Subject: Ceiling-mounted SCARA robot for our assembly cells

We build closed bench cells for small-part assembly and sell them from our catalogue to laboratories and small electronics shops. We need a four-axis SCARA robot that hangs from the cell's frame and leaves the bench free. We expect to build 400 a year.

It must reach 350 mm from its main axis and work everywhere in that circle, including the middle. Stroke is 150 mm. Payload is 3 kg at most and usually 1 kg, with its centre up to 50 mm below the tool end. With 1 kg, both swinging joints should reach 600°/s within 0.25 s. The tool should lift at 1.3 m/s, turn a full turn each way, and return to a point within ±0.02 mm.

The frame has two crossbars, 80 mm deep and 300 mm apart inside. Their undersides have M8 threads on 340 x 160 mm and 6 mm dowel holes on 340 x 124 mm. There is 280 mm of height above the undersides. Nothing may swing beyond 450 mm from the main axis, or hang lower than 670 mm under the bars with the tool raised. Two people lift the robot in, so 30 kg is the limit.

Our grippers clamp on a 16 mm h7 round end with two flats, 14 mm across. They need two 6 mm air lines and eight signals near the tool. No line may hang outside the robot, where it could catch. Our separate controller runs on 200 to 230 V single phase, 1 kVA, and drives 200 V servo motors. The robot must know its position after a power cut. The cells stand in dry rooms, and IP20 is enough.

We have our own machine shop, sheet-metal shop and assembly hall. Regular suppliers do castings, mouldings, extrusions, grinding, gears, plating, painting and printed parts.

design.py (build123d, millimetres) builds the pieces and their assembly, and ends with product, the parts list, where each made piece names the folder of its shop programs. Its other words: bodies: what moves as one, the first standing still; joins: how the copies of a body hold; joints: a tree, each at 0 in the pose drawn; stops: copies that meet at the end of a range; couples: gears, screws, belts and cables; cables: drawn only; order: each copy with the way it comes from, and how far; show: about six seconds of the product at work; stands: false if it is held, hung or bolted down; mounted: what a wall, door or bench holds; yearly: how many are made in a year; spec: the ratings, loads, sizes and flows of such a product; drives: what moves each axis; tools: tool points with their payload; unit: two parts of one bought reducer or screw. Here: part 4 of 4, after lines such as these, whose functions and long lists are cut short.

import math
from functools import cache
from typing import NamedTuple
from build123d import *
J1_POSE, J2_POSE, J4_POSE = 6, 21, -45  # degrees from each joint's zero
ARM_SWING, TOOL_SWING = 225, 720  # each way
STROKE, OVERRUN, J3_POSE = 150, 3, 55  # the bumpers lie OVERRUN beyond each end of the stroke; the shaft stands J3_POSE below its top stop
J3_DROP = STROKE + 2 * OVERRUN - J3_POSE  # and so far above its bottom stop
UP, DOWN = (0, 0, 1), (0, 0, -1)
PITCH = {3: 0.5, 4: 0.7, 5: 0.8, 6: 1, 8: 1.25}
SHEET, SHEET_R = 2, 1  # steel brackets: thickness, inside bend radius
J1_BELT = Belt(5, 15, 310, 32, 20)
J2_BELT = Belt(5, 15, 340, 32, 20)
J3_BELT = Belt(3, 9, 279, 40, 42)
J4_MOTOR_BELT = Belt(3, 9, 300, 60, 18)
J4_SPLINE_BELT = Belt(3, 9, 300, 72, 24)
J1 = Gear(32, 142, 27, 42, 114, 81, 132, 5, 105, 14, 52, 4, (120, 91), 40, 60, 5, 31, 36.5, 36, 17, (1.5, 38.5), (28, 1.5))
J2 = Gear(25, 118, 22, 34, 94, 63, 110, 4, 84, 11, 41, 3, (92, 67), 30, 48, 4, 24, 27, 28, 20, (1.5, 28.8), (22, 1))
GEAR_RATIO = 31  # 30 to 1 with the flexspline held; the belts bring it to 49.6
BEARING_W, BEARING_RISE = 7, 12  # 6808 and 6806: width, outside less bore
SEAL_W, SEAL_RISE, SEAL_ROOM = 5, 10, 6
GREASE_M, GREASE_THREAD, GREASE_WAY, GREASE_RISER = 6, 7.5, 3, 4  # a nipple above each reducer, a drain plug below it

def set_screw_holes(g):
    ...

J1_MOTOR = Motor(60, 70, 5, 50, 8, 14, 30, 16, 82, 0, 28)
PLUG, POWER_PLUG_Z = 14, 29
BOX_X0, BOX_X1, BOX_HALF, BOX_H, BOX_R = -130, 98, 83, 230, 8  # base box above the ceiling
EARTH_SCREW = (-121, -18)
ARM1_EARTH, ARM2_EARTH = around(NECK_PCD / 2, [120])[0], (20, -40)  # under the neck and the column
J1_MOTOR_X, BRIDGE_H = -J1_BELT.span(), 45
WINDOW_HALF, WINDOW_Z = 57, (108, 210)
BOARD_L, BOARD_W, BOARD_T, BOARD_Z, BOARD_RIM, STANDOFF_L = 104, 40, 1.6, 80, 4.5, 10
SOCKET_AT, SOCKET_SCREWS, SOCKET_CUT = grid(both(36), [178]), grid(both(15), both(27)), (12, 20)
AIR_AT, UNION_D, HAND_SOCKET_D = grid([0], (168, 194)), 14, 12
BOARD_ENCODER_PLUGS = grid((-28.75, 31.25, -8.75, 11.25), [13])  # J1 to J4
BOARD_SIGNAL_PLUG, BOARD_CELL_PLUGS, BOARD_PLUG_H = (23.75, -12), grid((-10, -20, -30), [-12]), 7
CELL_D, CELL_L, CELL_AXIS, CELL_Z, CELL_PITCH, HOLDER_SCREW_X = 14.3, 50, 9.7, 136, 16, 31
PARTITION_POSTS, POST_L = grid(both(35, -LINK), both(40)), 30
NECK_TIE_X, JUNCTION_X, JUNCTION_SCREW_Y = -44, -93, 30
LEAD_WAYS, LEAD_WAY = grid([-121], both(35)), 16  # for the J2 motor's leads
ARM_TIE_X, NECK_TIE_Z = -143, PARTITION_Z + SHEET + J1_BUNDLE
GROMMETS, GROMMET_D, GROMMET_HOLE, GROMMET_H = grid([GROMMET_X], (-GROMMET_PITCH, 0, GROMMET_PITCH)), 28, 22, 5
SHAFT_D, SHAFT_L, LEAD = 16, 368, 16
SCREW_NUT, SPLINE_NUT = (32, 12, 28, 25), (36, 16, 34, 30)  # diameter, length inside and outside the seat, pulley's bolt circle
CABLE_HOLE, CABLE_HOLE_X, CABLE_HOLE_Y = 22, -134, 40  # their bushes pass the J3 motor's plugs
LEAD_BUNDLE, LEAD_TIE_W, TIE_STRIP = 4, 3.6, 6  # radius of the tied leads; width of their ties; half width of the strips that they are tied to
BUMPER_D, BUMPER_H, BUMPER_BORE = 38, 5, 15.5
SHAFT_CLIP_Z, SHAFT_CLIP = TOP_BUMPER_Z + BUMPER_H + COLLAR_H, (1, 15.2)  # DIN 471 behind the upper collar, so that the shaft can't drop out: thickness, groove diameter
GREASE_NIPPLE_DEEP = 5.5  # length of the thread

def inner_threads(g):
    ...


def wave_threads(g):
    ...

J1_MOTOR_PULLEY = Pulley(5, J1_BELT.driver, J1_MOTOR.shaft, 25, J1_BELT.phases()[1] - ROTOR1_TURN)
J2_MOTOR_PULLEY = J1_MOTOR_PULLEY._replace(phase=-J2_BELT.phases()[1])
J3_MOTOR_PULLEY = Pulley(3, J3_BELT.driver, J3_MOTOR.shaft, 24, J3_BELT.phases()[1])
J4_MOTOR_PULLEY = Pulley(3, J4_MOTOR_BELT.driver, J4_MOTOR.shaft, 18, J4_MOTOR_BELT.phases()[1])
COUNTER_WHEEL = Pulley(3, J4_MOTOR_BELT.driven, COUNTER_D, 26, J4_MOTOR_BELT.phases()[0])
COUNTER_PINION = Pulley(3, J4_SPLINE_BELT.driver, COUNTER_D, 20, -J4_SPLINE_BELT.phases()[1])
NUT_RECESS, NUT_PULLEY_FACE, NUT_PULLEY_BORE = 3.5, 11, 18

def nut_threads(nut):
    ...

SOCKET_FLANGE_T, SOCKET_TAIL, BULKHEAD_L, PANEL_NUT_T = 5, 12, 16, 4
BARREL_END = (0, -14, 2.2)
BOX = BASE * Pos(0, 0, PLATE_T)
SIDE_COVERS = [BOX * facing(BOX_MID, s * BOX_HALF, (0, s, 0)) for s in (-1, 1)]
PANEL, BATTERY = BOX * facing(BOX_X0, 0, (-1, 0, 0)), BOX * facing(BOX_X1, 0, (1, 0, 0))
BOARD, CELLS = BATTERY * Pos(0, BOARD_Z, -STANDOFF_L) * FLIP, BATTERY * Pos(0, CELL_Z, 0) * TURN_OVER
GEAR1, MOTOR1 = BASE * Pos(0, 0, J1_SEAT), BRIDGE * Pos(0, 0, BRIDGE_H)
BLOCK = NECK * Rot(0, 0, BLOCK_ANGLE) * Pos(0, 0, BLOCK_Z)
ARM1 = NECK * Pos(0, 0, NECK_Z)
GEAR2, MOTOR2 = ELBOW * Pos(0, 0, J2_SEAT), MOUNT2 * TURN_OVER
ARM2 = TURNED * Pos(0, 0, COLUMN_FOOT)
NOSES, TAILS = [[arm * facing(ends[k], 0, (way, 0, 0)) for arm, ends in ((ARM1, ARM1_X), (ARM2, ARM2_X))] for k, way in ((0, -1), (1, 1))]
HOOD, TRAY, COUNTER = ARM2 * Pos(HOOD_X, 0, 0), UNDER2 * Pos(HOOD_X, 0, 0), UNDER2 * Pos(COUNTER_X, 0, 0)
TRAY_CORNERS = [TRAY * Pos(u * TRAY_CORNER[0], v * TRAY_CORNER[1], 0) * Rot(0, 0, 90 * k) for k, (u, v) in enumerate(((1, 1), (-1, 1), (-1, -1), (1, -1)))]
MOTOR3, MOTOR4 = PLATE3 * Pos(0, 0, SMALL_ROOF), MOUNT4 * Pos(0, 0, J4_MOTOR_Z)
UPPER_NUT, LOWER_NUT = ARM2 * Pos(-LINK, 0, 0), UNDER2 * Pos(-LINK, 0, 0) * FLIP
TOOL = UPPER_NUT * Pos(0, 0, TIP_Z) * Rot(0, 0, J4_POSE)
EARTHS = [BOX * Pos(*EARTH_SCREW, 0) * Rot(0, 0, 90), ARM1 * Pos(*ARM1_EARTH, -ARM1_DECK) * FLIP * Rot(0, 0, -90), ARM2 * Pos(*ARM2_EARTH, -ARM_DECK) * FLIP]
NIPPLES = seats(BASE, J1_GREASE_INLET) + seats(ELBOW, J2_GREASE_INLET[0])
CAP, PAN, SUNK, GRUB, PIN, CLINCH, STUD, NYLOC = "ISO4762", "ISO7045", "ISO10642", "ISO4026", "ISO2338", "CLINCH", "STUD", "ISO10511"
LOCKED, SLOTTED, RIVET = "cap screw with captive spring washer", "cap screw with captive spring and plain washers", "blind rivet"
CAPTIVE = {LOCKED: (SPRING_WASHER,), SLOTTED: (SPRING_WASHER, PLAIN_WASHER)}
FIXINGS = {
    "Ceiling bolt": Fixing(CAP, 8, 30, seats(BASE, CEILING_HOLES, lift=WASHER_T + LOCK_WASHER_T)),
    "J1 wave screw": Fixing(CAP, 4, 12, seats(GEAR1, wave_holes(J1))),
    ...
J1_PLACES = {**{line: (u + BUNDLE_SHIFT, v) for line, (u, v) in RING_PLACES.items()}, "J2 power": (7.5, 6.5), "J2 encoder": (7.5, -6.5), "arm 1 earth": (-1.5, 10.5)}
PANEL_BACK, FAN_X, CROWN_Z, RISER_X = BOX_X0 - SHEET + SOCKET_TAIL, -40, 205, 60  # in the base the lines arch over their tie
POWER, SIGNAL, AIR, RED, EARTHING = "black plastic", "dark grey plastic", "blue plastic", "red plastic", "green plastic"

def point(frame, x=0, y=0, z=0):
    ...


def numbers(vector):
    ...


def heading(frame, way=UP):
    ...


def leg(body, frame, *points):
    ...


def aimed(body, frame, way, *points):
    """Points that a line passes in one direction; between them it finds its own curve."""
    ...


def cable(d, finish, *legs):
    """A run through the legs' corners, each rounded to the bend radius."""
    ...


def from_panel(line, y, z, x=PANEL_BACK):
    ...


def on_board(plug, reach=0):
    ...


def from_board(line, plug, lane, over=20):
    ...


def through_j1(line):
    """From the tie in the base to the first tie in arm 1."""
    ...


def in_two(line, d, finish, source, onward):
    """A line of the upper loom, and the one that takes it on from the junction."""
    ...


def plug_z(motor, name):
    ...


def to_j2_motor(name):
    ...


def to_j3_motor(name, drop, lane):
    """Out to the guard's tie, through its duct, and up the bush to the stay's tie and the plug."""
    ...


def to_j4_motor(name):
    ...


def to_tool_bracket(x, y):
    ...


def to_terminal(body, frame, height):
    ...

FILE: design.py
def cell_leads(k, plug):
    """With a loop that lets the cover come 150 mm away."""
    end, over, loop = BOARD * Pos(*plug, BOARD_T + BOARD_PLUG_H), CELL_AXIS + 18 + 2 * k, WINDOW_Z[1] - CELL_Z - 10
    out, level = CELL_L / 2 + 13, k * CELL_PITCH
    return [cable(1.2, finish, leg("base", CELLS, (s * CELL_L / 2, level, CELL_AXIS), (s * out, level, CELL_AXIS), (s * out, level, over), (s * out, loop, over), (s * CELL_L / 2, loop, over)),
                  leg("base", end, (-s * 1.25, 0, 11), (-s * 1.25, 0, 0))) for s, finish in ((1, RED), (-1, POWER))]


# Supply, breaker, fuses and drives stand in the controller's cabinet: 200 to 230 V single phase, 1 kVA; its stop circuit cuts the drives and the brake's 24 V.
# Rail 1, 200 V three phase from the four drives, on the power connector: J1 2.6 A (7.8 peak) on 4 x 0.75 mm2; J2 1.3 A (3.9), J3 0.8 A (2.4)
#   and J4 0.8 A (2.4) on 4 x 0.5 mm2 each (cores of 1.4 mm); the fourth core is the motor's earth.
# Earth, from the power connector's housing: one 1.5 mm2 wire each to the plate, arm 1 and arm 2, on a screw of its own, where the metal is left bare.
# Rail 2, 24 V 0.3 A from the brake output, on the power connector: J3's brake on 2 x 0.3 mm2.
# Rail 3, 5 V 0.6 A from the encoder inputs, on the signal connector: through the battery board to each encoder, with its serial pair, on 5 x 0.2 mm2 (cores of 1 mm).
#   The pair is twisted and screened; its screen has a pin of its own in each plug, and meets the base at the board's four screws.
# Rail 4, 3.6 V 0.1 mA from the three cells: through the board's diodes and 470 ohms to each encoder's backup pin.
# Rail 5, 24 V 0.5 A from the hand interface, on the signal connector: with eight inputs to the hand socket, on 10 x 0.2 mm2. Two 6 mm air lines run beside it.
POWER_Y, SIGNAL_Y, SOCKET_Z = -SOCKET_AT[0][0], -SOCKET_AT[1][0], SOCKET_AT[0][1]
UNION_BACK = BOX_X0 - SHEET + BULKHEAD_L
J1_PLUG_X, J1_PLUG_Y = J1_MOTOR_X + PLUG / 2, (J1_MOTOR.side + J1_MOTOR.plug) / 2
J1_POWER_Z, J1_ENCODER_Z = [BRIDGE_H + plug_z(J1_MOTOR, name) for name in ("power", "encoder")]
CABLES = [
    cable(6, POWER, leg("base", BOX, (PANEL_BACK, POWER_Y + 6, SOCKET_Z - 8), (-55, POWER_Y + 6, SOCKET_Z - 8), (-55, J1_PLUG_Y, J1_POWER_Z), (J1_PLUG_X, J1_PLUG_Y, J1_POWER_Z))),
    *in_two("J2 power", 4, POWER, from_panel("J2 power", POWER_Y + 6, SOCKET_Z + 8), to_j2_motor("power")),
    *in_two("J3 power", 4, POWER, from_panel("J3 power", POWER_Y - 6, SOCKET_Z - 10), to_j3_motor("power", (15, 28), -1.7)),
    *in_two("J3 brake", 3, POWER, from_panel("J3 brake", POWER_Y - 6, SOCKET_Z - 5), to_j3_motor("brake", (19.5, 27), 1.9)),
    *in_two("J4 power", 4, POWER, from_panel("J4 power", POWER_Y - 6, SOCKET_Z - 15), to_j4_motor("power")),
    cable(2.5, EARTHING, leg("base", BOX, (PANEL_BACK, POWER_Y, SOCKET_Z - 16), (-44, POWER_Y, SOCKET_Z - 16), (-44, POWER_Y, 2.2), (-75, POWER_Y, 2.2), (-92, EARTH_SCREW[1], 2.2)), leg("base", EARTHS[0], BARREL_END)),
    cable(2.5, EARTHING, from_panel("arm 1 earth", POWER_Y + 6, SOCKET_Z + 16), through_j1("arm 1 earth"), leg("arm 1", ARM1, (NECK_TIE_X - 13, J1_PLACES["arm 1 earth"][1], NECK_TIE_Z - J1_PLACES["arm 1 earth"][0])),
          leg("arm 1", EARTHS[1], (0, NECK_TIE_X - 13 - ARM1_EARTH[0], BARREL_END[2]), BARREL_END)),
    *in_two("earth", 2.5, EARTHING, from_panel("earth", POWER_Y, SOCKET_Z - 2), aimed("arm 2", ARM2, DOWN, (ARM2_EARTH[0], ARM2_EARTH[1] + 28, 40)) + to_terminal("arm 2", EARTHS[2], -30)),
    cable(7, SIGNAL, leg("base", BOX, (PANEL_BACK, SIGNAL_Y, SOCKET_Z + 4), (30, SIGNAL_Y, SOCKET_Z + 4), (30, SIGNAL_Y, 120), on_board(BOARD_SIGNAL_PLUG, 40), on_board(BOARD_SIGNAL_PLUG))),
    cable(4, SIGNAL, leg("base", BOX, on_board(BOARD_ENCODER_PLUGS[0]), on_board(BOARD_ENCODER_PLUGS[0], 20), (RISER_X, -52, J1_ENCODER_Z), (-20, -52, J1_ENCODER_Z),
                         (-50, -J1_PLUG_Y, J1_ENCODER_Z), (J1_PLUG_X, -J1_PLUG_Y, J1_ENCODER_Z))),
    *in_two("J2 encoder", 4, SIGNAL, from_board("J2 encoder", BOARD_ENCODER_PLUGS[1], -35), to_j2_motor("encoder")),
    *in_two("J3 encoder", 4, SIGNAL, from_board("J3 encoder", BOARD_ENCODER_PLUGS[2], -45, 25), to_j3_motor("encoder", (15, -28), 0)),
    *in_two("J4 encoder", 4, SIGNAL, from_board("J4 encoder", BOARD_ENCODER_PLUGS[3], -40), to_j4_motor("encoder")),
    *in_two("hand", 4.5, SIGNAL, from_panel("hand", SIGNAL_Y, SOCKET_Z + 12), to_tool_bracket(*GROMMETS[1])),
    *in_two("air 1", 6, AIR, from_panel("air 1", *AIR_AT[0], UNION_BACK), to_tool_bracket(*GROMMETS[0])),
    *in_two("air 2", 6, AIR, from_panel("air 2", *AIR_AT[1], UNION_BACK), to_tool_bracket(*GROMMETS[2])),
    *[lead for k, plug in zip((1, 0, -1), BOARD_CELL_PLUGS) for lead in cell_leads(k, plug)],
]


# ---------------------------------------------------------------- parts list
ALLOY, EXTRUDED, SKIN_ALLOY, STEEL = "aluminium 6061-T6", "aluminium 6063-T6", "aluminium 5052-H32", "steel DC01"
MADE = {  # by material and finish
    (ALLOY, "anodised aluminium"): ["Mounting plate", "J1 housing", "J1 neck", "Origin block", "J1 motor bridge", "J2 motor mount", "J2 housing",
                                    "J2 output ring", "Column flange", "J3 motor plate", "J4 motor mount", "Countershaft holder", "Stop collar"],
    (EXTRUDED, "anodised aluminium"): ["Arm 1 body", "Arm 2 body", "Column", "Nose cover"],
    (SKIN_ALLOY, "anodised aluminium"): ["Base side cover", "Top lid", "Arm 1 tail cover", "Arm 2 tail cover", "Pod lid", "Pod shell", "Pod back", "Pod corner", "Elbow plate",
                                         "Shaft cover flange", "Shaft cover shell", "Shaft cover back", "Lead guard", "Lead stay"],
    (SKIN_ALLOY, "black paint"): ["Bottom cover", "Bottom cover corner"],
    (STEEL, "zinc steel"): ["Base end wall", "Base lid", "Base cleat", "Connector panel", "Battery cover", "Harness hanger", "Belt partition", "Harness saddle", "Harness anchor", "Tool line bracket",
                            "Bearing cap"],
    ("alloy steel 42CrMo4", "steel"): ["J1 input shaft", "J2 input shaft"],
    ("stainless steel 303", "stainless steel"): ["Countershaft"],
    ("stainless steel 304", "stainless steel"): ["J1 cable pipe", "J2 cable pipe"],
    ("acetal (POM)", "white plastic"): ["J1 locating ring", "J2 locating ring", "J1 pipe guide", "J2 pipe guide"],
    ("FR4", "green plastic"): ["Battery board"],
}


def bought(name, grams, material="steel C45", finish="steel", *patterns, **more):
    threads = [thread(h.d, p, Vector(p) - Vector(h.out) * h.depth) for h in patterns for p in h.at]
    return {"bought": name, "grams": grams, "material": material, "finish": finish, **({"threads": threads} if threads else {}), **more}


def thread(d, start, end, male=False, pitch=None):
    return {"male": male, "d": d, "pitch": pitch or PITCH[d], "from": numbers(start), "to": numbers(end)}


def fixing_entry(f, rivet_finish="aluminium"):
    if f.kind == RIVET:
        return bought(f"{RIVET} {f.m} x {f.length}, dome, aluminium, grip 1.5 to 3.5", 0.3, SKIN_ALLOY, rivet_finish, set=True)
    if f.kind in CAPTIVE:
        tip = (0, 0, sum(CAPTIVE[f.kind]) - f.length)
        return bought(f"{f.kind} M{f.m}x{f.length}", round(f.m ** 2 * (f.length + 3 * f.m) / 170, 1), "bolt steel 23MnB4", "nickel", threads=[thread(f.m, (0, 0, 0), tip, True)])
    if f.kind in (CLINCH, NYLOC):
        return {"bought": f"{f.kind} M{f.m}"}
    return {"bought": f"{PIN} {f.m}x{f.length}"} if f.kind == PIN else {"bought": f"{f.kind} M{f.m}x{f.length}", "material": "bolt steel 23MnB4", "finish": "nickel"}


def motor_parts(joint, name, stator, rotor, encoder):
    return {f"{joint} stator": bought(name, stator, "steel DC01", "black paint"), f"{joint} rotor": bought(name, rotor),
            f"{joint} encoder": bought(name, encoder, "PBT-GF30", "black plastic"), f"{joint} motor plugs": bought(name, 15, "PBT-GF30", "black plastic")}


def gear_parts(joint, g, bearing, rating, grams):
    name, d = f"hollow strain wave reducer size {g.size}, {GEAR_RATIO - 1} to 1, with {g.od} mm crossed roller bearing: {rating}", g.journal
    bearing = f"shielded ball bearing {bearing}, {d} x {d + BEARING_RISE} x {BEARING_W}"
    return {f"{joint} outer race": bought(name, grams[0], "bearing steel 100Cr6"), f"{joint} flexspline": bought(name, grams[1], "alloy steel 42CrMo4"),
            f"{joint} circular spline": bought(name, grams[2], "bearing steel 100Cr6", "steel", inner_threads(g)), f"{joint} wave generator": bought(name, grams[3], "steel C45", "steel", wave_threads(g)),
            f"{joint} bearing inner": bought(bearing, 0.3 * d, "bearing steel 100Cr6"), f"{joint} bearing outer": bought(bearing, 0.5 * d, "bearing steel 100Cr6"),
            f"{joint} lip seal": bought(f"radial shaft seal {d} x {d + SEAL_RISE} x {SEAL_W}, FKM", 5, "rubber FKM", "black rubber"),
            f"{joint} shim": bought(f"shim ring for a {d + BEARING_RISE} mm bore, 0.2 to 0.8 thick", 1, "spring steel"),
            f"{joint} circlip": bought(f"circlip without lugs, SW {d} x {g.circlip[0]}", 3, "spring steel", "blackened steel", flexible=True),
            f"{joint} seat O-ring": {"bought": f"ORING {g.o_rings[0]}x1"}, f"{joint} output O-ring": {"bought": f"ORING {g.o_rings[1]}x1"}}


def pulley_parts(role, pulley, grams):
    return {role: bought(f"flanged timing pulley {pulley.pitch}GT, {pulley.teeth} teeth, bore {pulley.bore}", grams, ALLOY, "aluminium", *pulley.threads())}


def bored_pulley(belt, bore, grams, *patterns):
    return bought(f"timing pulley {belt.pitch}GT, {belt.driven} teeth, hobbed, bored to {bore} and drilled", grams, ALLOY, "anodised aluminium", *patterns)


def bulkhead_parts(role, name, d, grams):
    return {role: bought(name, grams, "brass CW617N", "nickel", threads=[thread(d, (0, 0, 0), (0, 0, -BULKHEAD_L), True, 1)]),
            f"{role} nut": bought(f"panel nut M{d}x1", 3, "brass CW617N", "nickel", threads=[thread(d, (0, 0, 0), (0, 0, PANEL_NUT_T), False, 1)])}


SERVO = "AC servo motor 200 V {} W with absolute encoder{}"
SERVO3, UNION = SERVO.format(100, " and 24 V brake, 0.32 N m"), "push-in bulkhead union for 6 mm tube"
SCREW_SPLINE = "high-speed ball screw spline 16 x 16 with solid shaft, DN 100,000, both nuts in angular contact ball bearings for 6,200 rpm"
JUNCTION_BLOCK = "modular feed-through connector, nine keyed plug pairs of 250 V 5 A and two 6 mm push-in unions"
BELTS = {"J1 belt": J1_BELT, "J2 belt": J2_BELT, "J3 belt": J3_BELT, "J4 motor belt": J4_MOTOR_BELT, "J4 spline belt": J4_SPLINE_BELT}
PIECES = {
    **{name: {"folder": name.lower().replace(" ", "_"), "material": material, "finish": finish} for (material, finish), names in MADE.items() for name in names},
    **{role: fixing_entry(f) for role, f in FIXINGS.items()},
    "Bottom cover rivet": fixing_entry(FIXINGS["Bottom cover rivet"], "black paint"),
    "Ceiling washer": {"bought": "ISO7089 M8"},
    "Ceiling spring washer": bought("spring washer DIN 127 B8", 1.6, "spring steel", "zinc steel"),
    **motor_parts("J1", SERVO.format(400, ""), 985, 320, 80), **motor_parts("J2", SERVO.format(200, ""), 615, 200, 80),
    **motor_parts("J3", SERVO3, 370, 115, 40), "J3 brake": bought(SERVO3, 200, "steel DC01", "black paint"), **motor_parts("J4", SERVO.format(50, ""), 215, 70, 40),
    **gear_parts("J1", J1, 6808, "54 N m, peak 100, tilt 580, 4,800 rpm", (920, 200, 1450, 400)), **gear_parts("J2", J2, 6806, "27 N m, peak 50, tilt 400, 5,600 rpm", (590, 140, 780, 160)),
    **{f"{j} input pulley": bored_pulley(belt, g.pulley_seat, grams, *set_screw_holes(g)) for j, g, belt, grams in (("J1", J1, J1_BELT, 49), ("J2", J2, J2_BELT, 77))},
    "J3 nut pulley": bored_pulley(J3_BELT, NUT_PULLEY_BORE, 24), "J4 spline pulley": bored_pulley(J4_SPLINE_BELT, NUT_PULLEY_BORE, 80),
    **pulley_parts("J1 motor pulley", J1_MOTOR_PULLEY, 38), **pulley_parts("J2 motor pulley", J2_MOTOR_PULLEY, 38), **pulley_parts("J3 motor pulley", J3_MOTOR_PULLEY, 49),
    **pulley_parts("J4 motor pulley", J4_MOTOR_PULLEY, 11), **pulley_parts("Counter wheel", COUNTER_WHEEL, 92), **pulley_parts("Counter pinion", COUNTER_PINION, 16),
    **{role: bought(f"timing belt {b.length}-{b.pitch}GT-{b.width}", round(b.length * b.width * b.pitch / 1250), "rubber CR", "black rubber", flexible=True) for role, b in BELTS.items()},
    "Counter bearing inner": {"bought": "BEARING 6900"}, "Counter bearing outer": {"bought": "BEARING 6900"},
    "Wave washer": bought("wave spring washer for a 22 mm bore, 21.6 x 17.8 x 0.3, 30 N", 0.3, "spring steel", flexible=True),
    "Spline shaft": bought(SCREW_SPLINE, 565, "hardened shaft steel", "blackened steel"),
    "Screw nut housing": bought(SCREW_SPLINE, 170, "bearing steel 100Cr6"), "Screw nut": bought(SCREW_SPLINE, 210, "bearing steel 100Cr6", "steel", nut_threads(SCREW_NUT)),
    "Spline nut housing": bought(SCREW_SPLINE, 130, "bearing steel 100Cr6"), "Spline nut": bought(SCREW_SPLINE, 200, "bearing steel 100Cr6", "steel", nut_threads(SPLINE_NUT)),
    "Bumper": bought(f"urethane washer {BUMPER_D} x {BUMPER_BORE} x {BUMPER_H}", 6, "TPU", "#8a3420 plastic"),
    "Grommet": bought(f"blind grommet for a {GROMMET_HOLE} mm hole", 4, "rubber CR", "black rubber", flexible=True),
    "Cable bush": bought(f"snap-in cable bush for a {CABLE_HOLE} mm hole", 0.6, "PA6", "black plastic", flexible=True),
    "Lead grommet": bought(f"grommet for a {LEAD_WAY} mm hole", 1, "rubber CR", "black rubber", flexible=True),
    "Junction block": bought(JUNCTION_BLOCK, 45, "PBT-GF30 V0", "black plastic"), "Junction plugs": bought(JUNCTION_BLOCK, 22, "PBT-GF30 V0", "white plastic"),
    "Shaft circlip": bought(f"shaft circlip DIN 471 {SHAFT_D} x {SHAFT_CLIP[0]}", 0.8, "spring steel", "blackened steel", flexible=True),
    "Grease nipple": bought(f"grease nipple M{GREASE_M}, DIN 71412 A, straight", 3, "free-cutting steel 11SMnPb30", "zinc steel", threads=[thread(GREASE_M, (0, 0, 0), (0, 0, -GREASE_NIPPLE_DEEP), True)]),
    **{f"{where} post": bought(f"hexagon standoff M4 x {POST_L}, male and female", 9, "brass C360", "nickel", threads=[thread(4, (0, 0, 0), (0, 0, -6), True), thread(4, (0, 0, POST_L), (0, 0, POST_L - 10))])
       for where in ("Partition", "Guide")},
    "Board standoff": {"bought": f"STANDOFF M3x{STANDOFF_L}"},
    "Power connector": bought("rectangular panel connector, 18 poles and earth, 250 V 10 A", 90, "aluminium A380", "grey paint"),
    "Signal connector": bought("rectangular panel connector, 32 poles, 50 V 2 A", 90, "aluminium A380", "grey paint"),
    **bulkhead_parts("Air inlet", UNION, UNION_D, 22), **bulkhead_parts("Air outlet", UNION, UNION_D, 22),
    **bulkhead_parts("Hand socket", "circular panel socket M12, 12 poles, 30 V 1.5 A", HAND_SOCKET_D, 14),
    "Backup cell": bought("primary lithium thionyl chloride cell ER6, 3.6 V 2 Ah, with leads and plug", 17, "stainless steel 304", "violet plastic"),
    "Cell holder": bought("clip holder for three ER6 cells", 14, "PA6", "black plastic"),

    **{f"{where} tie": bought("cable tie 4.8 x 200", 1, "PA6", "white plastic", flexible=True) for where in ("Base", "Neck", "Arm", "Column")},
    "Lead tie": bought(f"cable tie {LEAD_TIE_W} x 100", 0.3, "PA6", "white plastic", flexible=True),
    "Earth terminal": bought("ring terminal M4 for 1.5 mm2", 1, "copper", "tin"),
}


# ---------------------------------------------------------------- order of assembly
def one(*names):
    return [f"{name}-1" for name in names]


def many(name, count=None):
    return [f"{name}-{k + 1}" for k in range(count or len(FIXINGS[name].places))]


def put(copies, way=None, travel=60):
    return {"put": copies, "from": list(way), "travel": travel} if way else {"put": copies}


def laid(name, how="threaded"):
    return {"put": one(name), "in_place": how}


def fix(role, first=0, last=None):
    """Each screw comes along its own axis; those that share one go in together."""
    f, steps = FIXINGS[role], {}
    for name, place in list(zip(many(role), f.places))[first:last]:
        steps.setdefault(tuple(heading(place)), []).append(name)
    return [put(names, way, f.length + 5) for way, names in steps.items()]


def group(name, *steps):
    return {"group": name, "steps": list(steps)}


def motor(joint):
    return one(*[name for name in PIECES if name in (f"{joint} {part}" for part in ("stator", "rotor", "brake", "encoder", "motor plugs"))])


def pulley(role):
    return one(role) + many(f"{role} screw")


def bearing(role, k):
    return [f"{role} bearing inner-{k}", f"{role} bearing outer-{k}"]


def gear_groups(j, output, nipple, *last):
    """Each reducer is packed with grease before its output closes it; in service, new grease goes in at the nipple and drives the old out at the drain."""
    return [group(f"{j} housing", put(one(f"{j} housing")), put([f"{j} lip seal-1"], DOWN), put([f"Grease nipple-{nipple}"], heading(NIPPLES[nipple - 1]), 15)),
            group(f"{j} output", put(one(output)), put([f"{j} lip seal-2"], UP), put(one(f"{j} shim"), UP), *fix(f"{j} drain plug")),
            group(f"{j} pipe", put(one(f"{j} locating ring")), put(one(f"{j} cable pipe"), UP if j == "J1" else DOWN, 20)),
            group(f"{j} gear", put(one(*[f"{j} {part}" for part in ("outer race", "flexspline", "circular spline", "wave generator")])), put(one(f"{j} input shaft"), UP), *fix(f"{j} wave screw"),
                  put(one(f"{j} circlip"), DOWN, 25), put(bearing(j, 1), UP), put(bearing(j, 2), DOWN),
                  put(one(f"{j} seat O-ring"), UP), put(one(f"{j} output O-ring"), DOWN), put([f"@{j} housing"], UP, 80), *fix(f"{j} reducer screw"),
                  put([f"@{j} output"], DOWN), *fix(f"{j} output screw"), put(one(f"{j} input pulley"), UP), *fix(f"{j} set screw"), *last)]


def motor_group(j, mount, way):
    back = [-c for c in way]
    return group(f"{j} motor", put(one(mount)), put(motor(j), way), *fix(f"{j} motor screw"), put(one(f"{j} motor pulley"), back), *fix(f"{j} motor pulley screw"))


def earthed(k):
    return [put([f"Earth terminal-{k}"], heading(EARTHS[k - 1]), 10), *fix("Earth screw", k - 1, k)]


def with_nuts(sheet, role, k=1):
    """One copy of a sheet, and its share of the clinch nuts."""
    share = len(many(role)) // CLINCHED[role][1]
    return group(f"{sheet} {k}".lower(), put([f"{sheet}-{k}"]), *fix(role, (k - 1) * share, k * share))


def along(way, distance):
    return [round(distance * c, 2) for c in way]


CLINCHED = {"End wall nut": ("Base end wall", 2), "Cleat nut": ("Base cleat", 2), "Base lid nut": ("Base lid", 1), "Hanger nut": ("Harness hanger", 1), "Connector nut": ("Connector panel", 1),
            "Partition nut": ("Belt partition", 1), "Anchor nut": ("Harness anchor", 1), "Tool bracket nut": ("Tool line bracket", 1), "Hose clip nut": ("Bottom cover", 1),
            "Lead guard nut": ("Lead guard", 2), "Cell holder stud": ("Battery cover", 1)}  # the sheet, and its copies
NOSEWARD1, NOSEWARD2, TAILWARD1, TAILWARD2 = [heading(end) for end in NOSES + TAILS]
FRONT, REAR = heading(PANEL), heading(BATTERY)
ORDER = [
    *gear_groups("J1", "J1 neck", 1, put(["@J1 pipe"], DOWN, 145), *fix("J1 ring screw"), put(many("Neck dowel"), DOWN, 20)),
    *gear_groups("J2", "J2 output ring", 2, put(many("J2 dowel"), UP, 20), put(many("Flange dowel"), DOWN, 20)),
    motor_group("J1", "J1 motor bridge", UP), motor_group("J2", "J2 motor mount", DOWN), motor_group("J3", "J3 motor plate", UP), motor_group("J4", "J4 motor mount", UP),
    *[with_nuts(sheet, role, k) for role in ("End wall nut", "Cleat nut", "Hanger nut", "Lead guard nut") for sheet, copies in [CLINCHED[role]] for k in range(1, copies + 1)],
    group("rear wall", put(["@base end wall 2"]), put(many("Board standoff", 4), REAR), put(one("Battery board"), FRONT), *fix("Board screw")),
    group("partition", put(one("Belt partition")), *fix("Partition nut"), put(many("Lead grommet", 2), UP, 20)),
    group("arm 1", put(one("Arm 1 body")), *earthed(2), put(["@J2 gear"], DOWN), *fix("J2 housing screw"), put(["@J2 motor"], DOWN), laid("J2 belt"), *fix("J2 mount screw"),
          put(many("Partition post", 4), UP, 90), {"put": ["@partition"], "path": [[0, 0, 3.5], along(NOSEWARD1, 210)]},
          {"put": one("Harness saddle"), "path": [[0, 0, 2], along(NOSEWARD1, 25), [0, 0, 60]]},
          *fix("Partition screw"), put(["@J2 pipe"], UP, 150), *fix("J2 ring screw"), put(one("Junction block", "Junction plugs"), UP), *fix("Junction screw")),
    group("column", put(one("Column")), put(many("Column head dowel"), UP, 20), put(many("Column foot dowel"), DOWN, 20), put(one("Column flange"), UP), *fix("Column head screw"),
          put(one("J2 pipe guide"), UP)),
    group("anchor", put(one("Harness anchor")), *fix("Anchor nut"), laid("Column tie", "tied")),
    group("countershaft", put(one("Countershaft")), put(bearing("Counter", 1), DOWN), put(bearing("Counter", 2), UP), put(one("Countershaft holder"), UP, 80), put(one("Wave washer"), DOWN), put(one("Bearing cap"), DOWN),
          *fix("Bearing cap screw"), put(one("Counter pinion"), UP), *fix("Counter pinion screw"), put(one("Counter wheel"), UP), *fix("Counter wheel screw")),
    group("screw nut", put(one("Screw nut housing", "Screw nut")), put(one("J3 nut pulley"), DOWN), *fix("Nut pulley screw")),
    *[group(f"collar {k}", put([f"Stop collar-{k}"]), put([f"Bumper-{k}"], way), *fix("Collar screw", k - 1, k)) for k, way in ((1, UP), (2, DOWN))],
    group("shaft cover", put(one("Shaft cover flange")), put(one("Shaft cover shell"), UP), put(one("Shaft cover back"), UP, 260)),
    group("arm 2", put(one("Arm 2 body")), *earthed(3), *[{"put": [f"@lead guard {k}"], "path": [[0, 0, -2], along(NOSEWARD2, 220)]} for k in (1, 2)],
          put(many("Lead stay", 2), UP, 20), *fix("Lead guard screw"), put(many("Cable bush", 2), UP, 30), put(one("Spline nut housing", "Spline nut"), DOWN), *fix("Spline housing screw"),
          {"put": one("J4 spline pulley"), "path": [[0, 0, 8], along(NOSEWARD2, 100)]}, *fix("Spline pulley screw"),
          put(["@countershaft"], DOWN), laid("J4 spline belt"), *fix("Holder screw"), put(["@J4 motor"], DOWN, 130), laid("J4 motor belt"), *fix("J4 mount screw"),
          put(["@screw nut"], UP), *fix("Nut housing screw"), put(["@J3 motor"], UP), laid("J3 belt"), *fix("J3 plate screw"),
          put(one("Spline shaft"), DOWN, 280),  # it pushes out the sleeves that keep the nuts' balls in, and the screw nut spins as it passes
          put(["@collar 1"], DOWN), put(["@collar 2"], UP), put(one("Shaft circlip"), UP, 10)),
    group("pod", put(one("Pod shell")), put(one("Pod back"), UP, 100), put(many("Pod corner", 2), UP, 100), *fix("Pod rivet"), put(one("Pod lid"), UP), *fix("Pod lid rivet")),
    group("bottom cover", put(one("Bottom cover")), *[put([name], heading(corner, (-1, -1, 0)), 15) for name, corner in zip(many("Bottom cover corner", 4), TRAY_CORNERS)],
          *fix("Bottom cover rivet"), *fix("Hose clip nut"), *fix("Hose clip screw")),
    group("tool lines", put(one("Tool line bracket")), *fix("Tool bracket nut"), put(many("Air outlet", 2) + one("Hand socket"), UP), put(many("Air outlet nut", 2) + one("Hand socket nut"), DOWN),
          put(one("Arm 2 tail cover"), TAILWARD2), *fix("Tool bracket screw")),
    group("elbow plate", put(one("Elbow plate")), put(many("Grommet", 3), DOWN)),
    group("connector panel", put(one("Connector panel")), *fix("Connector nut"), put(one("Power connector", "Signal connector"), FRONT), *fix("Connector screw"), put(many("Air inlet", 2), FRONT), put(many("Air inlet nut", 2), REAR)),
    group("battery cover", put(one("Battery cover")), put(many("Cell holder stud"), REAR), put(one("Cell holder"), FRONT), *fix("Cell holder nut"), put(many("Backup cell", 3), FRONT)),
    group("base lid", put(one("Base lid")), *fix("Base lid nut"), put(["@harness hanger 1"], DOWN), *fix("Hanger screw")),

    put(one("Mounting plate")), put(many("J1 dowel"), DOWN, 20), put(["@J1 gear"], DOWN, 80), *fix("J1 flange screw"), put(one("Origin block"), heading(BLOCK, (1, 0, 0)), 20), *fix("Origin block screw"),
    *earthed(1), put(["@J1 motor"], UP), laid("J1 belt"), *fix("Bridge screw"), put(many("Guide post", 3), UP, 40), put(one("J1 pipe guide"), UP), *fix("Guide screw"),
    put(["@arm 1"], DOWN), *fix("Neck screw"), put(["@column"], DOWN), *fix("Flange screw"),
    put(["@anchor"], DOWN, 140),  # the lower loom is tied to it; with J2 at zero, its plugs are drawn up the pipe one by one, the air lines last, and plugged into the junction
    *fix("Anchor screw"), laid("Arm tie", "tied"), put(["@arm 2"], DOWN, 260), *fix("Column foot screw"),
    *[{"put": [name], "in_place": "tied"} for name in many("Lead tie", 4)],  # J3's leads are fed through the guards from the elbow's window, and tied there and over their bushes
    put(["@base end wall 1"], UP, 240), put(["@rear wall"], UP, 240), *fix("End wall screw"), *[put([f"@base cleat {k}"], UP) for k in (1, 2)], *fix("Cleat screw"),
    put(["@base lid"], UP, 130), *fix("Base lid screw"),
    put(["@connector panel"], FRONT),  # it brings the upper loom, which goes down the J1 pipe in the same way, and is drawn out and plugged in through arm 1's top window
    laid("Neck tie", "tied"),  # it waits in its slots as a wide loop, out of that window; its head lies under the partition's end, and is drawn tight from the open tail
    laid("Base tie", "tied"), put(["@battery cover"], REAR), *fix("Panel screw"), *[put([name], heading(cover)) for name, cover in zip(many("Base side cover", 2), SIDE_COVERS)], *fix("Side cover screw"),
    put(["@pod"], DOWN, 100), *fix("Pod screw"), {"put": one("Top lid"), "path": [[0, 0, 5], along(NOSEWARD1, 200)]}, *fix("Top lid screw"),
    put(["Nose cover-1"], NOSEWARD1), *fix("Arm 1 nose screw"), put(one("Arm 1 tail cover"), TAILWARD1), *fix("Arm 1 tail screw"),
    put(["Nose cover-2"], NOSEWARD2), *fix("Arm 2 nose screw"), put(["@tool lines"], TAILWARD2), *fix("Arm 2 tail screw"),
    {"put": ["@shaft cover"], "path": [[0, 0, 20], along(NOSEWARD2, 3), [0, 0, 105.5], along(NOSEWARD2, 35), [0, 0, 40], along(NOSEWARD2, 120)]}, *fix("Shaft cover screw"),
    put(["@elbow plate"], DOWN), *fix("Elbow plate screw"), put(["@bottom cover"], DOWN, 150), *fix("Bottom cover screw"),
    put(many("Ceiling washer", 4), DOWN), put(many("Ceiling spring washer", 4), DOWN), *fix("Ceiling bolt"),
]


# ---------------------------------------------------------------- bodies and joints
def inside(*groups):
    """Every copy that these groups take in."""
    copies = [copy for step in ORDER if step.get("group") in groups for inner in step["steps"] for copy in inner["put"]]
    return [name for copy in copies for name in (inside(copy[1:]) if copy[0] == "@" else [copy])]


def screws(*roles):
    return [name for role in roles for name in many(role)]


def input_body(j):
    return one(f"{j} wave generator", f"{j} input shaft", f"{j} input pulley", f"{j} circlip") + many(f"{j} bearing inner", 2) + screws(f"{j} wave screw", f"{j} set screw")


def output_side(j):
    return inside(f"{j} output") + one(f"{j} circular spline", f"{j} output O-ring") + [f"{j} bearing outer-2"] + many(f"{j} output screw")


SPINNING = {
    **{f"{j} rotor": one(f"{j} rotor") + pulley(f"{j} motor pulley") for j in ("J1", "J2", "J3", "J4")},
    **{f"{j} input": input_body(j) for j in ("J1", "J2")},
    "countershaft": one("Countershaft") + many("Counter bearing inner", 2) + pulley("Counter wheel") + pulley("Counter pinion"),
    "screw nut": one("Screw nut", "J3 nut pulley") + many("Nut pulley screw"),
    "spline nut": one("Spline nut", "J4 spline pulley") + many("Spline pulley screw"),
    "shaft": one("Spline shaft", "Shaft circlip") + inside("collar 1", "collar 2"),
}


def link(copies, *others):
    taken = {name for body in (*SPINNING.values(), *others) for name in body}
    return [name for name in copies if name not in taken]


SECOND_LINK = link(output_side("J2") + inside("column", "anchor", "arm 2", "shaft cover", "tool lines", "elbow plate", "bottom cover") + ["Nose cover-2"] + many("Lead tie", 4)
                   + screws("Flange dowel", "Flange screw", "Anchor screw", "Column foot screw", "Shaft cover screw", "Arm 2 nose screw", "Arm 2 tail screw", "Elbow plate screw", "Bottom cover screw"))
FIRST_LINK = link(output_side("J1") + inside("J1 pipe", "arm 1", "pod") + one("Origin block", "Neck tie", "Arm tie", "Top lid", "Nose cover", "Arm 1 tail cover")
                  + screws("J1 ring screw", "Origin block screw", "Neck dowel", "Neck screw", "Pod screw", "Top lid screw", "Arm 1 nose screw", "Arm 1 tail screw"), SECOND_LINK)


def hinge(name, parent, body, frame, swing=None, pose=0):
    return {"name": name, "type": "hinge", "on": parent, "moves": body, "at": numbers(point(frame)), "axis": list(UP), **({"range": [-swing - pose, swing - pose]} if swing else {})}


def belted(follower, driver, wheels, belt):
    return {"follows": follower, "drive": driver, "ratio": BELTS[belt].driven / BELTS[belt].driver, "between": one(*wheels), "belt": f"{belt}-1"}


def pressed(j, housing, output):
    seals = [[f"{j} lip seal-{k}", f"{seat}-1", "press"] for k, seat in ((1, housing), (2, output))]
    return seals + [[name, f"{j} input shaft-1", "press"] for name in many(f"{j} bearing inner", 2)] + [[*one(f"{j} circlip", f"{j} input shaft"), "snap"], [*one(f"{j} cable pipe", f"{j} locating ring"), "press"]]


DOWEL_SEATS = {"J1 dowel": "Mounting plate", "Neck dowel": "J1 neck", "J2 dowel": "J2 housing", "Flange dowel": "J2 output ring", "Column head dowel": "Column", "Column foot dowel": "Column"}

product = {
    "name": "Ceiling-mounted SCARA robot, 350 mm reach",
    "yearly": 400,
    "pieces": PIECES,
    "bodies": {"base": one("Mounting plate"), "arm 1": FIRST_LINK, "arm 2": SECOND_LINK, **SPINNING},
    "joins": [*pressed("J1", "J1 housing", "J1 neck"), *pressed("J2", "J2 housing", "J2 output ring"),
              *[[name, f"{seat}-1", "press"] for role, seat in DOWEL_SEATS.items() for name in many(role)],
              *[[name, "Countershaft-1", "press"] for name in many("Counter bearing inner", 2)],
              *[[name, "Base end wall-2", "press"] for name in many("Board standoff", 4)],
              *[[name, f"{sheet}-{1 + k * copies // len(many(role))}", "press"] for role, (sheet, copies) in CLINCHED.items() for k, name in enumerate(many(role))],
              *[[name, "Cell holder-1", "snap"] for name in many("Backup cell", 3)], *[[name, "Elbow plate-1", "snap"] for name in many("Grommet", 3)],
              *[[name, "Arm 2 body-1", "snap"] for name in many("Cable bush", 2)], *[[name, "Belt partition-1", "snap"] for name in many("Lead grommet", 2)],
              [*one("Shaft circlip", "Spline shaft"), "snap"], [*one("Neck tie", "Belt partition"), "tie"],
              *[[f"Stop collar-{k}", "Spline shaft-1", "clamp"] for k in (1, 2)], *[[f"Bumper-{k}", f"Stop collar-{k}", "glue"] for k in (1, 2)],
              [*one("Shaft cover shell", "Shaft cover flange"), "weld"], [*one("Shaft cover back", "Shaft cover shell"), "weld"], [*one("Shaft cover back", "Shaft cover flange"), "weld"],
              [*one("Base tie", "Harness hanger"), "tie"], [*one("Arm tie", "Harness saddle"), "tie"], [*one("Column tie", "Harness anchor"), "tie"],
              *[[tie, holder, "tie"] for tie, holder in zip(many("Lead tie", 4), many("Lead guard", 2) + many("Lead stay", 2))]],
    "joints": [hinge("J1", "base", "arm 1", GEAR1, ARM_SWING, J1_POSE), hinge("J2", "arm 1", "arm 2", GEAR2, ARM_SWING, J2_POSE),
               hinge("J4", "arm 2", "spline nut", LOWER_NUT, TOOL_SWING, J4_POSE),
               {"name": "J3", "type": "slide", "on": "spline nut", "moves": "shaft", "at": numbers(point(LOWER_NUT)), "axis": list(UP), "range": [-J3_DROP, J3_POSE]},  # stop to stop
               hinge("J1 input", "base", "J1 input", GEAR1), hinge("J1 rotor", "base", "J1 rotor", MOTOR1),
               hinge("J2 input", "arm 1", "J2 input", GEAR2), hinge("J2 rotor", "arm 1", "J2 rotor", MOTOR2),
               hinge("screw nut", "arm 2", "screw nut", UPPER_NUT), hinge("J3 rotor", "arm 2", "J3 rotor", MOTOR3),
               hinge("countershaft", "arm 2", "countershaft", COUNTER), hinge("J4 rotor", "arm 2", "J4 rotor", MOTOR4)],
    "stops": [{"joint": "J3", "at": J3_POSE, "between": ["Bumper-1", "Spline nut-1"]}, {"joint": "J3", "at": -J3_DROP, "between": ["Bumper-2", "Screw nut-1"]}],
    "couples": [*[{"follows": f"{j} input", "drive": j, "ratio": GEAR_RATIO, "between": one(f"{j} wave generator", f"{j} circular spline"), "unit": True} for j in ("J1", "J2")],
                *[belted(f"{j} rotor", f"{j} input", (f"{j} motor pulley", f"{j} input pulley"), f"{j} belt") for j in ("J1", "J2")],
                # The screw nut also turns one to one with J4, or the shaft would climb a lead a turn; a couple has one driver
                {"follows": "screw nut", "drive": "J3", "ratio": -360 / LEAD, "between": one("Screw nut", "Spline shaft"), "unit": True},
                belted("J3 rotor", "screw nut", ("J3 motor pulley", "J3 nut pulley"), "J3 belt"),
                belted("countershaft", "J4", ("Counter pinion", "J4 spline pulley"), "J4 spline belt"),
                belted("J4 rotor", "countershaft", ("J4 motor pulley", "Counter wheel"), "J4 motor belt")],
    # The motors give 1.27, 0.64, 0.32 and 0.16 N m, and three times that at peak; the reducers pass 70%, the screw and the J4 belts 90 to 95%.
    # The drives limit J1's and J2's current to the reducers' repeated peak torque; in a crash these bear 200 and 95 N m.
    # At top speed the reducers' inputs turn at 3,470 and 3,660 rpm and their motors at 5,560 and 5,850; the screw nut, lifting and following J4, at 6,150 and its motor at 5,860.
    # Stretched, with the shaft down, and braking at peak torque from top speed, 3 kg with its centre 50 mm under the tip tilts J1's bearing with 530 N m of 580, and J2's with 375 of 400.
    # The solid 16 mm shaft stands 50 to 200 mm out of its nut, and is worked to 100 MPa in bending (37 N m). So the controller sets J1's and J2's speed by load and stroke,
    # and their acceleration by its square; for that tool, with the shaft raised / half down / down: 1 kg 100 / 100 / 95%, 2 kg 100 / 85 / 70%, 3 kg 95 / 70 / 59%.
    "drives": [{"joint": "J1", "by": one("J1 stator", "J1 rotor"), "rated": 44, "peak": 100, "speed": 672},
               {"joint": "J2", "by": one("J2 stator", "J2 rotor"), "rated": 22, "peak": 50, "speed": 708},
               {"joint": "J3", "by": one("J3 stator", "J3 rotor"), "rated": 107, "peak": 320, "speed": 1500, "brake": True, "with": "J4"},
               {"joint": "J4", "by": one("J4 stator", "J4 rotor"), "rated": 1.5, "peak": 4.5, "speed": 3146}],
    "tools": [{"on": "Spline shaft-1", "at": numbers(point(TOOL)), "payload_kg": 3}],
    "cables": CABLES,
    "order": ORDER,
    "show": [{"move": {"J1": -40, "J2": 35, "J3": 45}, "seconds": 0.8}, {"move": {"J3": -85}, "seconds": 0.5}, {"move": {"J3": 45}, "seconds": 0.5},
             {"move": {"J1": 60, "J2": 195, "J4": 180}, "seconds": 1.6}, {"move": {"J3": -85}, "seconds": 0.5}, {"move": {"J3": 45}, "seconds": 0.5},
             {"move": {"J1": 0, "J2": 0, "J3": 0, "J4": 0}, "seconds": 1.6}],
    "spec": {"grams": 27000, "watts": 750, "ip": 20,  # the arm without its controller; the four motors together
             "volts": 230,  # the controller's supply: the arm itself takes only the drives' output, 24 V and 5 V
             "loads": [{"on": "Spline shaft-1", "newtons": 330, "way": list(UP), "at": numbers(point(TOOL))}, {"joint": "J1", "newton_metres": 135}, {"joint": "J2", "newton_metres": 68},
                       {"on": "Spline shaft-1", "newtons": 380, "way": NOSEWARD2, "at": numbers(point(TOOL))}]},  # 3 kg swung round at top speed, as with a wrong load setting
    "stands": False,
    "mounted": one("Mounting plate") + many("Ceiling bolt"),
}
